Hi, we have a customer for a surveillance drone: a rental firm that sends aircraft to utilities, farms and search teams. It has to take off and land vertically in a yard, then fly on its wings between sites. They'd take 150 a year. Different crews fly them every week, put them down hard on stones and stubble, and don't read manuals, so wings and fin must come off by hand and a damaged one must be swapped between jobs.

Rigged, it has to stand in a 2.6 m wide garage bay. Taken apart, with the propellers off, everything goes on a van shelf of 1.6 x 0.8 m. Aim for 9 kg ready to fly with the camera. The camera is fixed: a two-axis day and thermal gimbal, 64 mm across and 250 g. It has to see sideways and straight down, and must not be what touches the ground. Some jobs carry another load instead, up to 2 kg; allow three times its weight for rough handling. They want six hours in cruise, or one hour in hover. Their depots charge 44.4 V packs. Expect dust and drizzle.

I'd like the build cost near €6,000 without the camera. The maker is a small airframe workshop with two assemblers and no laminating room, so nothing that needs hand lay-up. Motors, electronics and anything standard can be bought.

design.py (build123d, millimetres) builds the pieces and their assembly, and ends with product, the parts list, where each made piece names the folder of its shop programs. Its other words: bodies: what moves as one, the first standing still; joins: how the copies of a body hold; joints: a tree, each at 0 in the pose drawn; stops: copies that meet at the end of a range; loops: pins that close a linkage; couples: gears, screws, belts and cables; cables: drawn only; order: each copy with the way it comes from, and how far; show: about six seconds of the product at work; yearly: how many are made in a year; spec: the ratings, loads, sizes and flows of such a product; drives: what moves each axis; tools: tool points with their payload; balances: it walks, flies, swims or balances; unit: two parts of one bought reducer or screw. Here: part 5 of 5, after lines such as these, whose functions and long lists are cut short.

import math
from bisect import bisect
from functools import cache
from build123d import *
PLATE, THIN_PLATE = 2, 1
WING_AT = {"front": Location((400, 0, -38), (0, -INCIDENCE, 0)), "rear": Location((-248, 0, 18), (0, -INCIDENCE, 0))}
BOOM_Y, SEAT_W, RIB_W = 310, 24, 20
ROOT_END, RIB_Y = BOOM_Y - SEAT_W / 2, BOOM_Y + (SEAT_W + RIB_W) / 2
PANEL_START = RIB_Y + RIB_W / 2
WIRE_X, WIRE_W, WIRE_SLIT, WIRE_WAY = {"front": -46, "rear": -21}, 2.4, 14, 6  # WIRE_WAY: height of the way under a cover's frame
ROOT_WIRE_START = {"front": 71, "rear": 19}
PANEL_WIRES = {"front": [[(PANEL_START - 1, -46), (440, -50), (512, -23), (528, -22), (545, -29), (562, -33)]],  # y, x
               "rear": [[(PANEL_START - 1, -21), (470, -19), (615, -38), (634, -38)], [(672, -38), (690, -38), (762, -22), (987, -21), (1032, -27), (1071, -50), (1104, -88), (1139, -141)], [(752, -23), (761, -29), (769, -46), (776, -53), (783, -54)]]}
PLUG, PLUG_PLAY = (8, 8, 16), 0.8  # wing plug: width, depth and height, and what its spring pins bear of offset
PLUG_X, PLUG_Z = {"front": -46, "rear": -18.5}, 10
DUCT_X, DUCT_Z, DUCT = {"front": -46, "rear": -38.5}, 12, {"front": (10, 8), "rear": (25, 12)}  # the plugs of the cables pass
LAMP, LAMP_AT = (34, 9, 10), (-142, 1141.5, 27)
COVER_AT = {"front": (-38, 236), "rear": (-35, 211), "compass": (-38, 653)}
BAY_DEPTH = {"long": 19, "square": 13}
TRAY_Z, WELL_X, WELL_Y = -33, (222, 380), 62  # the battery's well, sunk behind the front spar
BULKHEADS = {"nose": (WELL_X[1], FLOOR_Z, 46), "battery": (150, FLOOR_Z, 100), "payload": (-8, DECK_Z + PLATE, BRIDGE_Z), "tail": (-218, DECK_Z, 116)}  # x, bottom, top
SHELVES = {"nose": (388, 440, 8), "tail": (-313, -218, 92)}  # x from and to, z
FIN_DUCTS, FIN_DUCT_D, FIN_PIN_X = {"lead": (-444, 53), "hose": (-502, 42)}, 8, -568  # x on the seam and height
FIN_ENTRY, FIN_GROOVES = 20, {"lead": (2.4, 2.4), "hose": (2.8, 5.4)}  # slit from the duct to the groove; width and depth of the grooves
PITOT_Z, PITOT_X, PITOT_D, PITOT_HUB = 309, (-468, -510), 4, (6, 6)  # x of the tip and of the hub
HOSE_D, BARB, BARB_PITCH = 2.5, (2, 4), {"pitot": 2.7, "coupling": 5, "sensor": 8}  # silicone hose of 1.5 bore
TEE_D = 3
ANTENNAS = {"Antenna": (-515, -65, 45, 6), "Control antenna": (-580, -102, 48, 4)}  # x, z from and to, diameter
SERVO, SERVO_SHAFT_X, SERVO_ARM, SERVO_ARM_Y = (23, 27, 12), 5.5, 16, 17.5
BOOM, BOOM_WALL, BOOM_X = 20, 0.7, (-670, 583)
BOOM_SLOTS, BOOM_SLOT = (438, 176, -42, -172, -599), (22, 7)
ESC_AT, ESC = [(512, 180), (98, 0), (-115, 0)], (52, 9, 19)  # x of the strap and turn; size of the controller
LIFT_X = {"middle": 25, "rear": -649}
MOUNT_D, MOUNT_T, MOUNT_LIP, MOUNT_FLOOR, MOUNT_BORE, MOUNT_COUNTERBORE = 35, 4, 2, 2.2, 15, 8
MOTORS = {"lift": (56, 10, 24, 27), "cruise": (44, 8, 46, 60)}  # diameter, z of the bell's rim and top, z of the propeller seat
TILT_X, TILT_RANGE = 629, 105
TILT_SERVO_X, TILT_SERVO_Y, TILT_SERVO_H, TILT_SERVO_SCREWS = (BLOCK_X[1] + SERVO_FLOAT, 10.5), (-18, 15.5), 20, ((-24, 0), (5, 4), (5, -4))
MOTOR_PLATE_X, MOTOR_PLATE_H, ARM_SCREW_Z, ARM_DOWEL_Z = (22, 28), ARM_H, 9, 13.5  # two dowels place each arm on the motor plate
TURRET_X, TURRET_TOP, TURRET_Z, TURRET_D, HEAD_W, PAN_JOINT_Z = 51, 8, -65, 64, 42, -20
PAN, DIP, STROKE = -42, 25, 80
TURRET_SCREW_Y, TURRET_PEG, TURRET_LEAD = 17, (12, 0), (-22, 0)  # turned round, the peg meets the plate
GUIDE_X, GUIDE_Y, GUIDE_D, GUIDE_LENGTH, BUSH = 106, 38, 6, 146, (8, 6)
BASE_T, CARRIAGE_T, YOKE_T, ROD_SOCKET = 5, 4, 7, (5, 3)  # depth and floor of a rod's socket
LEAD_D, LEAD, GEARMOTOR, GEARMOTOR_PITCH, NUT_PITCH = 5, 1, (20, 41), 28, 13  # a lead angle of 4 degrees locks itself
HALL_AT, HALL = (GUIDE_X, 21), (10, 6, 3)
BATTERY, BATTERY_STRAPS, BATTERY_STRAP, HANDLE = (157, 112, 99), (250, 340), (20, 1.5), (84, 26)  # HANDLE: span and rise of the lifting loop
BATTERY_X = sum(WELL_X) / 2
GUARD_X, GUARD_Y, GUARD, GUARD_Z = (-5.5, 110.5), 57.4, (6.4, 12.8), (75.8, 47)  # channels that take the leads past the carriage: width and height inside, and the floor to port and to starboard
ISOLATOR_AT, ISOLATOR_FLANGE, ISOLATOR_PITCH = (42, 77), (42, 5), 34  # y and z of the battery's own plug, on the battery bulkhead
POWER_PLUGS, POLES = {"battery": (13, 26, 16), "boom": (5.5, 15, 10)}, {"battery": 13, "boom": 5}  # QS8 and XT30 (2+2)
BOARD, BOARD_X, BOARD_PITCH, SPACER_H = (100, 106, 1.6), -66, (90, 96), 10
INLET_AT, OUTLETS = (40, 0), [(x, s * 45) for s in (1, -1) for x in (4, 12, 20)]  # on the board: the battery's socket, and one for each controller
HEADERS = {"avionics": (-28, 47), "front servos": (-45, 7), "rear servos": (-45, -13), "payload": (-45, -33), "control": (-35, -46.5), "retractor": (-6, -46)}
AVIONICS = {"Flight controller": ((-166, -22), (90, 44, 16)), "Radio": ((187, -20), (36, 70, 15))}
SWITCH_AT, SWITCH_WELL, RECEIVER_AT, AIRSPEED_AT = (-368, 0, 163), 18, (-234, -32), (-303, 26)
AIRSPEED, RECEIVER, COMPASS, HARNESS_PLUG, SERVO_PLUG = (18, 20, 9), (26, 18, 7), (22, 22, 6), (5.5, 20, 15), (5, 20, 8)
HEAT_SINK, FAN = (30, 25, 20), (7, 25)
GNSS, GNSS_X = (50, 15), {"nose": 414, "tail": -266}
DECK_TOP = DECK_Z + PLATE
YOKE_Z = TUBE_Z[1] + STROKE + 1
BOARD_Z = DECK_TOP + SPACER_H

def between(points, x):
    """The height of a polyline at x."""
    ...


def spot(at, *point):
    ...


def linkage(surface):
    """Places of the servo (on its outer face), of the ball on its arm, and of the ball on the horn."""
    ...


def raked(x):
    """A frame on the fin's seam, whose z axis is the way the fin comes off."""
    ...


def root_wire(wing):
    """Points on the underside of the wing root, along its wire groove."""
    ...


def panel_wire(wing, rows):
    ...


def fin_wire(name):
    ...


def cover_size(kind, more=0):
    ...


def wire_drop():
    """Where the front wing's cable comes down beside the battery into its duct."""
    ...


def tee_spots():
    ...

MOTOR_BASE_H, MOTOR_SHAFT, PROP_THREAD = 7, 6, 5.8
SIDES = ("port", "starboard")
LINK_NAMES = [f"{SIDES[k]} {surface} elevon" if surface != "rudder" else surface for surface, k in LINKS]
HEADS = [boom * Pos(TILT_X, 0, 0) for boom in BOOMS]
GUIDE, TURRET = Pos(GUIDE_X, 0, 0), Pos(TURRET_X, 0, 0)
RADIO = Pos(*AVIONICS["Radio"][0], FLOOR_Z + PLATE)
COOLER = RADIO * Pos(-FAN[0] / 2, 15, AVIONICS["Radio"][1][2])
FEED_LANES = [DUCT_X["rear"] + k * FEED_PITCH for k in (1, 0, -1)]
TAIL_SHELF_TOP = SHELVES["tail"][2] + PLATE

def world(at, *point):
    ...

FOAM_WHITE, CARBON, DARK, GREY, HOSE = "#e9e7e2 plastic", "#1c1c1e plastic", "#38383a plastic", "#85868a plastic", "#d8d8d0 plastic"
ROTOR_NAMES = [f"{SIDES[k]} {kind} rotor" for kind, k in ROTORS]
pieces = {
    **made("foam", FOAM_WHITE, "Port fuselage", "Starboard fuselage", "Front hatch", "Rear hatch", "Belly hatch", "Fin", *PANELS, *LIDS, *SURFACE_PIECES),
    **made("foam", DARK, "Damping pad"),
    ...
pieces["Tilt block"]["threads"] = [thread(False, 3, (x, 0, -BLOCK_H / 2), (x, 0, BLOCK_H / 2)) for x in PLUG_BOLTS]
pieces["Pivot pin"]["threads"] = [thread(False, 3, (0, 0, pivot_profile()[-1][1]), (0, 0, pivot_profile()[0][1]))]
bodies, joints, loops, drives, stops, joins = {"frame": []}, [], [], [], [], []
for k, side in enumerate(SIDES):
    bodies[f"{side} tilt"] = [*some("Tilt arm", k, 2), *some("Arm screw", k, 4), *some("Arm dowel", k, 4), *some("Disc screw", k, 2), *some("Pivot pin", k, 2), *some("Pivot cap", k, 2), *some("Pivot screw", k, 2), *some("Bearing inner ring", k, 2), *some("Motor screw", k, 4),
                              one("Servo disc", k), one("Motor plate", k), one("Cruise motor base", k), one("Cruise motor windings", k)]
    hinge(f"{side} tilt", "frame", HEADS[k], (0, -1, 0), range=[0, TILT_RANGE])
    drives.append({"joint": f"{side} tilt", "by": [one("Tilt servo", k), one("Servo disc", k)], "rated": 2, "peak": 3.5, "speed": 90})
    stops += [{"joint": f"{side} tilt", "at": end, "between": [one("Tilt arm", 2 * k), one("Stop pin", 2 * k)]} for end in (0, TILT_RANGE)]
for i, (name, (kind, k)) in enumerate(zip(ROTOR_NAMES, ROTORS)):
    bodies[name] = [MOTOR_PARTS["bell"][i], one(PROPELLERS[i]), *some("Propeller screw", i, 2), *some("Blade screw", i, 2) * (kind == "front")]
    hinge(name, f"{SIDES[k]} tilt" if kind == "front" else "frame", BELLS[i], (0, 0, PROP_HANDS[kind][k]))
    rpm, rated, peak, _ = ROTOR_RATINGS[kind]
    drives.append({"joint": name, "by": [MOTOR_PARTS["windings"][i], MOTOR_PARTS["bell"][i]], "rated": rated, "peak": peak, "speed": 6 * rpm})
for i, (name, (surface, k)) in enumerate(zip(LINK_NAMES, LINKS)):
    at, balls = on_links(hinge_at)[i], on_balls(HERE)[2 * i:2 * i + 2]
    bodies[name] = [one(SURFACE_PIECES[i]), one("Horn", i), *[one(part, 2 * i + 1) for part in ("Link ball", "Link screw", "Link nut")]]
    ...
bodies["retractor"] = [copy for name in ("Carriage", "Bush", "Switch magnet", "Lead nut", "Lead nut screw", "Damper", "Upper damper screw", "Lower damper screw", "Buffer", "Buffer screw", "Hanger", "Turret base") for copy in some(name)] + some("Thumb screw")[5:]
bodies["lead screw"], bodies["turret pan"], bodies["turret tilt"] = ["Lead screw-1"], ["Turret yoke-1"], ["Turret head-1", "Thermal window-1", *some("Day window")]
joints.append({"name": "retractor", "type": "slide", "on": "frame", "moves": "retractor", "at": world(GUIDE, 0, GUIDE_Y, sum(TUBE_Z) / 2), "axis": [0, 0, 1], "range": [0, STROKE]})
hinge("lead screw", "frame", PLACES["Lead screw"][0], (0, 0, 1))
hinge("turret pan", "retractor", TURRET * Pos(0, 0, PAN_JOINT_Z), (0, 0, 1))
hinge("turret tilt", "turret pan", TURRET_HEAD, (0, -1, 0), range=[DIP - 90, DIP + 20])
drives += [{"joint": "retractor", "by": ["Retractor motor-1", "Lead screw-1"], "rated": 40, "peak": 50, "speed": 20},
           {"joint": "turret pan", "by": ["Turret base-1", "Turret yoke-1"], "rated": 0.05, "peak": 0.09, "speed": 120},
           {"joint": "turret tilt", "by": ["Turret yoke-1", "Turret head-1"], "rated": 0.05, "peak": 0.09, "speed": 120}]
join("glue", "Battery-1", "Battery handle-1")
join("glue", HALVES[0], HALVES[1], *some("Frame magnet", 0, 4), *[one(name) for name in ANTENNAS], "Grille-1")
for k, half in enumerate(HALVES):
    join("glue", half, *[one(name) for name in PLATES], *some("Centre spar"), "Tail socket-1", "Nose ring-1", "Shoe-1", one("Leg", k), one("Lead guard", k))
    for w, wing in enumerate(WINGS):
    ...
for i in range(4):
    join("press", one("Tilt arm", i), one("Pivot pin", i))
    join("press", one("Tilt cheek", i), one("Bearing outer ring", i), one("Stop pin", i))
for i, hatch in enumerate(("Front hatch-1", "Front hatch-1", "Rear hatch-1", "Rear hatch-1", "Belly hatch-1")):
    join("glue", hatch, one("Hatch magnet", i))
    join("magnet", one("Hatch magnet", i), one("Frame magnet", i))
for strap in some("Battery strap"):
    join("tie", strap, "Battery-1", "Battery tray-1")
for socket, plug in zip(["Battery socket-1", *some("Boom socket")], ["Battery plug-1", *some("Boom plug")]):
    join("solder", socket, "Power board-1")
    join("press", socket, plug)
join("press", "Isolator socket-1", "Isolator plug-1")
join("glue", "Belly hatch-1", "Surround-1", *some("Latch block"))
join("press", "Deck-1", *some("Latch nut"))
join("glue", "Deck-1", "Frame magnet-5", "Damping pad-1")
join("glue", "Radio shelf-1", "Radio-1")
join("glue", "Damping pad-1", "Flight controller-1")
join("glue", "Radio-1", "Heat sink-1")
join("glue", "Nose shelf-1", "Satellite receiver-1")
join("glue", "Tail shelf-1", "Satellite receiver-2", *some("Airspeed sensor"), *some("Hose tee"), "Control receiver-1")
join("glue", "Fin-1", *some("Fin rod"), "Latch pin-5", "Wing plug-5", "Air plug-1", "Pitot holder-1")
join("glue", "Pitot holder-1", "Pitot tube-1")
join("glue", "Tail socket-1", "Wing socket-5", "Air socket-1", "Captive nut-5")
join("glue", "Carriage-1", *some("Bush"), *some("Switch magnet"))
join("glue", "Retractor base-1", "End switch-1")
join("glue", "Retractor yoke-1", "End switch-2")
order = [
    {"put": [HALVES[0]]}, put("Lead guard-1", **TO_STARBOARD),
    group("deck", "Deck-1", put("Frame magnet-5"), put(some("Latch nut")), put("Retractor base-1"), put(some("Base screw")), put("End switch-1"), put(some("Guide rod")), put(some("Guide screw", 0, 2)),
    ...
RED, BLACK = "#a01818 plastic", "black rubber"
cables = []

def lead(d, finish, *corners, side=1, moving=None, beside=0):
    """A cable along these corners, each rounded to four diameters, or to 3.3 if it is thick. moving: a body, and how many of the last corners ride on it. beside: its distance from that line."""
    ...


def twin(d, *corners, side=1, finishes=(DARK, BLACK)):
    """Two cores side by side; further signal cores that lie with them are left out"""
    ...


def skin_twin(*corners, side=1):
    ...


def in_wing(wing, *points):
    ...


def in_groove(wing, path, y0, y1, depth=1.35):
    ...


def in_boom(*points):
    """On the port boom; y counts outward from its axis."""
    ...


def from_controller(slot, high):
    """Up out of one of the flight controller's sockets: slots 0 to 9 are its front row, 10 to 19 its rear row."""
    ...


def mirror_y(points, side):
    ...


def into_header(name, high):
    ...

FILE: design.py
def from_radio(ahead, high):
    """Up out of the radio, and aft through the starboard guard, so high over its floor."""
    port, z = spot(RADIO, ahead, 7 - AVIONICS["Radio"][1][1] / 2, AVIONICS["Radio"][1][2]), GUARD_Z[1] + high
    return [port, (port.X, port.Y, z), (GUARD_X[1] + 18, -GUARD_Y, z), (GUARD_X[0] - 20, -GUARD_Y, z)]


def up_the_fin(name, depth, beside=0, high=PLUG[1]):
    """From the fin's plug through the duct into the groove, at that depth; beside: along the seam, from the plug's middle."""
    x, height = FIN_DUCTS[name]
    groove = [p - Vector(0, depth, 0) for p in reversed(fin_wire(name))]
    return [spot(raked(x), beside, 0, high), spot(raked(x), beside, 0, high + 6), spot(raked(x), 0, -beside / 2, height + 6 - FIN_ENTRY), spot(raked(x), 0, groove[0].Y, height - 2), *groove[1:]]


# Supply. The battery (12S, 44.4 V, 125 A fuse) feeds the power board by 8 AWG through two 150 A plugs, of which that on the battery bulkhead is the isolator.
# The peak is 121 A, on an empty pack. In flight the BMS only warns: the pack stays on, and takes up the rotors' braking energy.
# A suppressor clamps the bus at 87 V, and a surge stopper keeps the converters under 60 V. The board gives:
#   44.4 V, one outlet for each controller, with a 30 A fuse of its own: 27 A peak in front, 21 A in the middle and 11 A at the rear
#   7.4 V, 2 x 5 A: the flight controller's two servo rails, for the front elevons (2 A peak), and for the rear elevons and the rudder (3 A peak)
#   5 V, 2 A at its plug: flight controller, and from it the CAN sensors, control receiver, lamps and end switches
#   12 V, 3 A at its plug: radio, with the fan and the turret on its ports (1.4 A), and the DRV8871 bridge of the retractor motor (0.9 A)
# The retractor motor's lead, 2 x 24 AWG, ends in a JST PH plug of 2 A and the radio's 12 V lead in a JST XH, so that the two can't be swapped.
# Each controller: 2 x 14 AWG thin-wall and a CAN pair in a 5 mm cable, with a plug at the board and an in-line pair under the rear wing's cover, where the boom is unplugged.
# These plugs of 15 x 5.5 pass the duct, the seat and the grommets. Each rotor motor: 3 x 16 AWG thin-wall in a 4.5 mm sleeve from its controller.
# Each tilt servo: 7.4 V, 4 A peak and PWM from the servo port of the front controller beside it. Elevon and rudder servos: three cores, through the wing plugs and the fin's plug.
# Compasses, and lamps from them: a CAN lead of four cores beside the rear servo's. Satellite receivers, airspeed sensors: CAN.
# End switches, arming switch, control receiver: inputs of the flight controller. The arming switch and the remote motor stop disarm all six controllers.
# Ram and static pressure: one hose each from the pitot tube's barbs, through the fin's coupling, to a tee between the two airspeed sensors.
# The bullet plugs of the motors and the small plugs of servos and sensors are left out, and an in-line pair is drawn as one
FEED_D, PHASES_D = 5, 4.5
LANE, PLUG_TOP = 6.1, {kind: BOARD_Z + BOARD[2] + 2 * size[2] for kind, size in POWER_PLUGS.items()}
for k, side in enumerate((1, -1)):
    # battery to isolator, in a bow with 30 mm of slack, and on through the port guard to the board: plus, then minus
    x, pole, wall, length = BOARD_X + INLET_AT[0], side * POLES["battery"] / 2, BULKHEADS["battery"][0], POWER_PLUGS["battery"][2]
    y, z, high, swerve = ISOLATOR_AT[0] + pole, ISOLATOR_AT[1], GUARD_Z[0] + 3.2 + 6.2 * k, (7, 12.5)[k]
    lead(6, (RED, BLACK)[k], (BATTERY_X - 25, y, TRAY_Z + PLATE + BATTERY[2]), (BATTERY_X - 31, y, z + 27), (wall + 2 * length + 43, y, z + 27), (wall + 2 * length + 20, y, z), (wall + 2 * length, y, z))
    lead(6, (RED, BLACK)[k], (wall - ISOLATOR_FLANGE[1], y, z), (wall - ISOLATOR_FLANGE[1] - swerve, y, z), (GUARD_X[1] + swerve, GUARD_Y, high), (x, GUARD_Y, high), (x, pole, high), (x, pole, PLUG_TOP["battery"]))

    # each controller's cable: from its outlet to the in-line pair in the rear wing root, and from there down into the boom
    bay_y = COVER_AT["rear"][1]
    for (x, y), lane, high in zip(OUTLETS, FEED_LANES, (65, 71, 77)):
        down, plug = in_wing("rear", (lane, 26, DUCT_Z), (lane, bay_y - HARNESS_PLUG[1] / 2, DUCT_Z))
        lead(FEED_D, BLACK, (BOARD_X + x, y, PLUG_TOP["boom"]), (BOARD_X + x, y, high), (down.X, down.Y, high), down, plug, side=side)
    for i, (lane, dive, high) in zip((0, 2, 1), zip(FEED_LANES, (14, 19, 23), (5.5, 0, -5.5))):
        slot, x, half = BOOM_SLOTS[i], ESC_AT[i][0], ESC[0] / 2
        turn = in_wing("rear", (lane, bay_y + HARNESS_PLUG[1] / 2, DUCT_Z), (lane, BOOM_Y + 1, DUCT_Z))
        way_out = ([(slot - 50, LANE, high), (slot - 8, LANE, 0), (slot + 7, -28, 2 * side), (x - half - 12, -16, 6.5 * side), (x - half, -15, 6.5 * side)] if i == 0 else
                   [(slot - 70, LANE, high), (slot - 35, LANE, 0), (slot + 5, LANE, 0), (slot + 5, -32, 0), (x + half + 10, -16, -6.5 * side), (x + half, -15, -6.5 * side)])
        lead(FEED_D, BLACK, *turn, *in_boom((turn[1].X + dive, 1, high), (-215, LANE, high), *way_out), side=side)
    x = ESC_AT[0][0] + ESC[0] / 2
    twin(1.5, *in_boom((x, -14, 6), (x + 5, -14, 6), (x + 14, -12, 12.5), (TILT_X - 42, -12, 12.5), (TILT_X - 30, -12, 15), (TILT_X - 23, -12, TILT_SERVO_H / 2 - 0.7)), side=side)

    # motor leads
    foot, middle, rear = BOOM / 2 + MOUNT_T + MOTOR_BASE_H / 2, LIFT_X["middle"], LIFT_X["rear"]
    lead(PHASES_D, BLACK, *in_boom((ESC_AT[1][0] - ESC[0] / 2, -14.5, 0), (middle + 38, -14.5, 0), (middle + 22, -16, foot), (middle + 12.6, -9, foot)), side=side)
    lead(PHASES_D, BLACK, *in_boom((ESC_AT[2][0] - ESC[0] / 2, -14.5, 0), (BOOM_SLOTS[3] + 8, -14.5, 0), (BOOM_SLOTS[3] - 8, -LANE, 0), (BOOM_SLOTS[4] + 8, -LANE, 0), (BOOM_SLOTS[4] - 8, -16, 0), (rear + 26, -18, foot), (rear + 12.6, -9, foot)), side=side)
    base = TILT_X + MOTOR_PLATE_X[1] + MOTOR_BASE_H / 2
    lead(PHASES_D, BLACK, *in_boom((ESC_AT[0][0] + ESC[0] / 2, -12.6, 0), (TILT_X - 61, -12.6, 0), (TILT_X - 46, -34.5, 0), (TILT_X - 22, -34.5, 0), (base, -36, 0), (base, 4.2 - MOTORS["cruise"][0] / 2, 0)), side=side, moving=(f"{SIDES[k]} tilt", 2))

    # wing cables
    joint, edge = RIB_Y - RIB_W / 2, cover_size("long")[1] / 2
    for wing, to_servo, depth, high in (("front", True, 1.3, 1.3), ("rear", True, 1.2, 2.3), ("rear", False, 3.6, 4.7)):
        x, (_, bay_y), root, plug_z = WIRE_X[wing], COVER_AT[wing], root_wire(wing), PLUG_Z - 5.8 + depth
        start = ROOT_WIRE_START[wing] + (5 if wing == "front" else depth - 1)
        inboard = [*in_wing(wing, (x, start, DUCT_Z), (x, start, between([(p.Y, p.Z) for p in root], start) + depth)), *in_groove(wing, root, start + 11, bay_y - edge - 12, depth), *in_wing(wing, (x, bay_y - edge - 9, depth), (x, bay_y - edge - 1, depth + 1.1))]
        outboard = in_wing(wing, (x, bay_y + edge + 1, depth + 1.1), *[(x, bay_y + edge + 9, depth), (x, ROOT_END - WIRE_SLIT + 1, depth)][:2 * (wing == "rear")], (x, ROOT_END + 1, plug_z), (x, joint - PLUG[1], plug_z))
        grooves, servo = [panel_wire(wing, rows) for rows in PANEL_WIRES[wing]], WING_AT[wing] * linkage(wing)[0]
        from_plug = in_wing(wing, (x, joint + PLUG[1], plug_z), (x, PANEL_START - 1, plug_z), (x, PANEL_START + WIRE_SLIT - 2, depth))
        last = spot(servo.inverse() * WING_AT[wing], *grooves[-1][-2])
        into_servo, servo_y = spot(servo, last.X, -SERVO[1] / 2, 0.6), linkage(wing)[0].position.Y - SERVO[1] / 2
        (cx, cy), half, under = COVER_AT["compass"], COMPASS[1] / 2, BAY_DEPTH["square"] - COMPASS[2]
        if wing == "front":
            drop, plug = wire_drop(), lambda s: [(x, bay_y + s * v, z) for v, z in ((32, 3), (20, BAY_DEPTH["long"] - SERVO_PLUG[2] / 2), (SERVO_PLUG[1] / 2, BAY_DEPTH["long"] - SERVO_PLUG[2] / 2))]
            skin_twin(*from_controller(9 - 8 * k, 52), *mirror_y([(-80, drop.Y, 45), (140, drop.Y, 26), (drop.X, drop.Y, 26), drop, *inboard, *in_wing(wing, *plug(-1))], side))
            skin_twin(*in_wing(wing, *reversed(plug(1))), *outboard, side=side)
            twin(1, *from_plug, *in_groove(wing, grooves[0], PANEL_START + 25, servo_y - 2), into_servo, side=side, finishes=(FOAM_WHITE, DARK))
            continue
        above = 42 + high
        skin_twin(*from_controller(18 + to_servo - 8 * k, above), *mirror_y([(-235, start, above), (inboard[0].X, start, above), *inboard[1:], *outboard], side))
        to_compass = [*from_plug, *in_groove(wing, grooves[0], PANEL_START + 25, cy - 38, depth), *in_wing(wing, (cx, cy - 32, depth), (cx, cy - 24, high))]
        if to_servo:
            skin_twin(*to_compass, *in_wing(wing, (cx, cy + 24, high), (cx, cy + 32, depth)), *in_groove(wing, grooves[1], cy + 38, 748, depth), *in_groove(wing, grooves[2], 752, servo_y - 2, depth), into_servo, side=side)
        else:
            skin_twin(*to_compass, *in_wing(wing, (cx, cy - 18, high), (cx, cy - half, under + 1)), side=side)
            from_compass = in_wing(wing, (cx, cy + half, under + 1), (cx, cy + 18, high), (cx, cy + 24, high), (cx, cy + 32, depth))
            skin_twin(*from_compass, *in_groove(wing, grooves[1], cy + 38, 770, depth), *in_groove(wing, grooves[1], 805, LAMP_AT[1] - 6, 1.75), *in_wing(wing, (LAMP_AT[0] + 5, LAMP_AT[1] - LAMP[1] / 2, LAMP_AT[2] - 3)), side=side)

    # airspeed sensor, and its two hoses from the tees
    (x, y), z = AIRSPEED_AT, TAIL_SHELF_TOP + AIRSPEED[2] / 2
    twin(1, *from_controller(17 - 4 * k, 56), *mirror_y([(-240, 38, 56), (-280, 34, 84), (-280, 34, z), (x + AIRSPEED[0] / 2, 33, z)], side))
    for tee, _ in tee_spots():
        lead(HOSE_D, HOSE, (tee, TEE_D, z), (tee, y - AIRSPEED[1] / 2, z), side=side)

    # ram hose, then static hose: from its tee to the fin's coupling, and on to the pitot tube
    (tee, _), barb, (x, _) = tee_spots()[k], -side * BARB_PITCH["coupling"] / 2, FIN_DUCTS["hose"]
    corner, y = spot(raked(x), barb, 0, -71 + barb), side * BARB_PITCH["pitot"] / 2
    lead(HOSE_D, HOSE, (tee, 0, TAIL_SHELF_TOP - PLATE), (tee, 0, corner.Z), corner, spot(raked(x), barb, 0, -PLUG[1]))
    hub = PITOT_X[1] - PITOT_HUB[1]
    lead(HOSE_D, HOSE, *up_the_fin("hose", FIN_GROOVES["hose"][1] / 2 - y, barb)[:-1], (hub - BARB[1] - 2, y, PITOT_Z), (hub, y, PITOT_Z))

twin(1.5, *from_controller(8, 58), *into_header("avionics", 58))
twin(1.5, *from_controller(7, 48), *into_header("front servos", 48))
twin(1.5, *from_controller(2, 48), *into_header("rear servos", 48))
twin(1, *from_controller(0, 44), *into_header("control", 44))
twin(1.5, *from_radio(-7, 4.6), (-95, -GUARD_Y + 1, 54), *into_header("payload", 54))
twin(1, *from_radio(-13, 1.6), (-70, -GUARD_Y + 1, 40), (-120, -54, 40), *reversed(from_controller(6, 42)))
x, y = BOARD_X + HEADERS["retractor"][0], -BOARD[1] / 2 - 2.5
twin(1.5, (GUIDE_X + GEARMOTOR[0] / 2, 0, 6), (GUIDE_X + 17, 0, 6), (GUIDE_X + 14, y, 6), (x, y, 6), (x, y, 42), *into_header("retractor", 42))
twin(1, *[spot(COOLER, HEAT_SINK[0] / 2 + FAN[0] / 2, -FAN[1] / 2 - beside, z) for beside, z in ((0, 4.5), (7, 4.5), (7, 0))])
for slot, z, high in ((4, DECK_TOP + BASE_T + HALL[2] / 2, 34), (5, YOKE_Z - HALL[2] / 2, 37)):
    x, y = HALL_AT
    twin(1, *from_controller(slot, high + 28), (-80, 56, high + 22), (-20, 56, high), (x + 24, 56, high), (x + 24, y, high + 8), (x + 24, y, z), (x + HALL[0] / 2, y, z))
x, y = TURRET_X + TURRET_LEAD[0], TURRET_LEAD[1]
lead(3, BLACK, *from_radio(10, 10.7), (-36, -30, 96), (-36, 0, 96), (-7, 0, 93), (x, y, 60), (x, y, TURRET_TOP), moving=("retractor", 2))
x, z = BULKHEADS["nose"][0], SHELVES["nose"][2] + PLATE + GNSS[1] / 2
twin(1, *from_controller(3, 56), (-80, -60, 49), (140, -60, 30), (x - 30, -60, 30), (x - 10, -58.5, z), (x + 4, -58.5, z), (x + 4, -30, z), (GNSS_X["nose"] - GNSS[0] / 2, 0, z))
twin(1, *from_controller(15, 80), (GNSS_X["tail"], 0, 80), (GNSS_X["tail"], 0, TAIL_SHELF_TOP))
x, y = RECEIVER_AT
twin(1, *from_controller(12, 84), (-270, -34, 84), (-270, -34, TAIL_SHELF_TOP + 4), (x - RECEIVER[0] / 2, y, TAIL_SHELF_TOP + 4))
for pole in (1, -1):
    x, y, z = SWITCH_AT
    lead(1, (BLACK, RED)[pole > 0], *from_controller(16, 71 - pole), (x + 2.25 * pole, y, 71 - pole), (x + 2.25 * pole, y, z - 19))
(x, _, top, _), (control_x, _, control_top, _) = ANTENNAS.values()
lead(2.5, BLACK, *from_radio(1, 7.6), (-150, -GUARD_Y, 58), (-205, -50, 32), (-229, -42, 32), (-242, 0, 40), (-310, 0, 55), (x, 0, 55), (x, 0, top))
(x, y), z = RECEIVER_AT, TAIL_SHELF_TOP + 4
lead(1.8, BLACK, (x, y + RECEIVER[1] / 2, z), (x, -5, z), (x, -5, 68), (-300, -3, 58), (control_x + 20, -3, 58), (control_x, 0, 58), (control_x, 0, control_top))
x = FIN_DUCTS["lead"][0]
twin(1, *from_controller(14, 62), (-240, 5, 62), (-320, 3, 66), spot(raked(x), 0, 3, -70), spot(raked(x), 0, 0, -PLUG[1]))
twin(1, *up_the_fin("lead", 1.1)[:-1], spot(linkage("rudder")[0], 7, -SERVO[1] / 2, 0.8))


def spinning(turns, rotors=ROTOR_NAMES):
    return {name: 360 * turns for name in rotors}


product = {
    "name": "ISR tandem-wing VTOL aircraft",
    "yearly": 150,
    "balances": True,
    "pieces": pieces, "bodies": bodies, "joints": joints, "loops": loops, "stops": stops, "joins": joins, "drives": drives, "cables": cables, "order": order,
    "couples": [{"follows": "lead screw", "drive": "retractor", "ratio": -360 / LEAD, "between": ["Lead screw-1", "Lead nut-1"], "unit": True}],
    "tools": [{"on": "Hanger-1", "at": world(TURRET), "payload_kg": 2}],
    "show": [
        {"move": {"port tilt": 90, "starboard tilt": 90, "retractor": STROKE}, "seconds": 1},
        {"move": spinning(4), "seconds": 1.2, "steady": True},
        {"move": {"port tilt": 0, "starboard tilt": 0, "retractor": 0, **spinning(8)}, "seconds": 1.4, "steady": True},
        {"move": {**dict(zip(LINK_NAMES, (18, -18, 18, -18, 22))), "turret pan": 90, "turret tilt": -50, **spinning(11, ROTOR_NAMES[:2])}, "seconds": 1, "steady": True},
        {"move": {**dict(zip(LINK_NAMES, (-18, 18, -18, 18, -22))), "turret pan": -90, "turret tilt": 20, **spinning(14, ROTOR_NAMES[:2])}, "seconds": 1, "steady": True},
        {"move": {**dict.fromkeys(LINK_NAMES, 0), "turret pan": 0, "turret tilt": 0, **spinning(16, ROTOR_NAMES[:2])}, "seconds": 0.7, "steady": True},
    ],
    "spec": {"grams": 9000, "size": [None, 2290, None], "volts": 44.4,
             "loads": [{"on": "Hanger-1", "newtons": 60, "way": [0, 0, -1]}, {"on": "Motor mount-3", "newtons": 37, "way": [0, 0, 1]},
                       {"on": "Tilt block-1", "newtons": 44, "way": [0, 0, 1], "at": world(HEADS[0])}, {"joint": "port tilt", "newton_metres": 3.5}]},
}
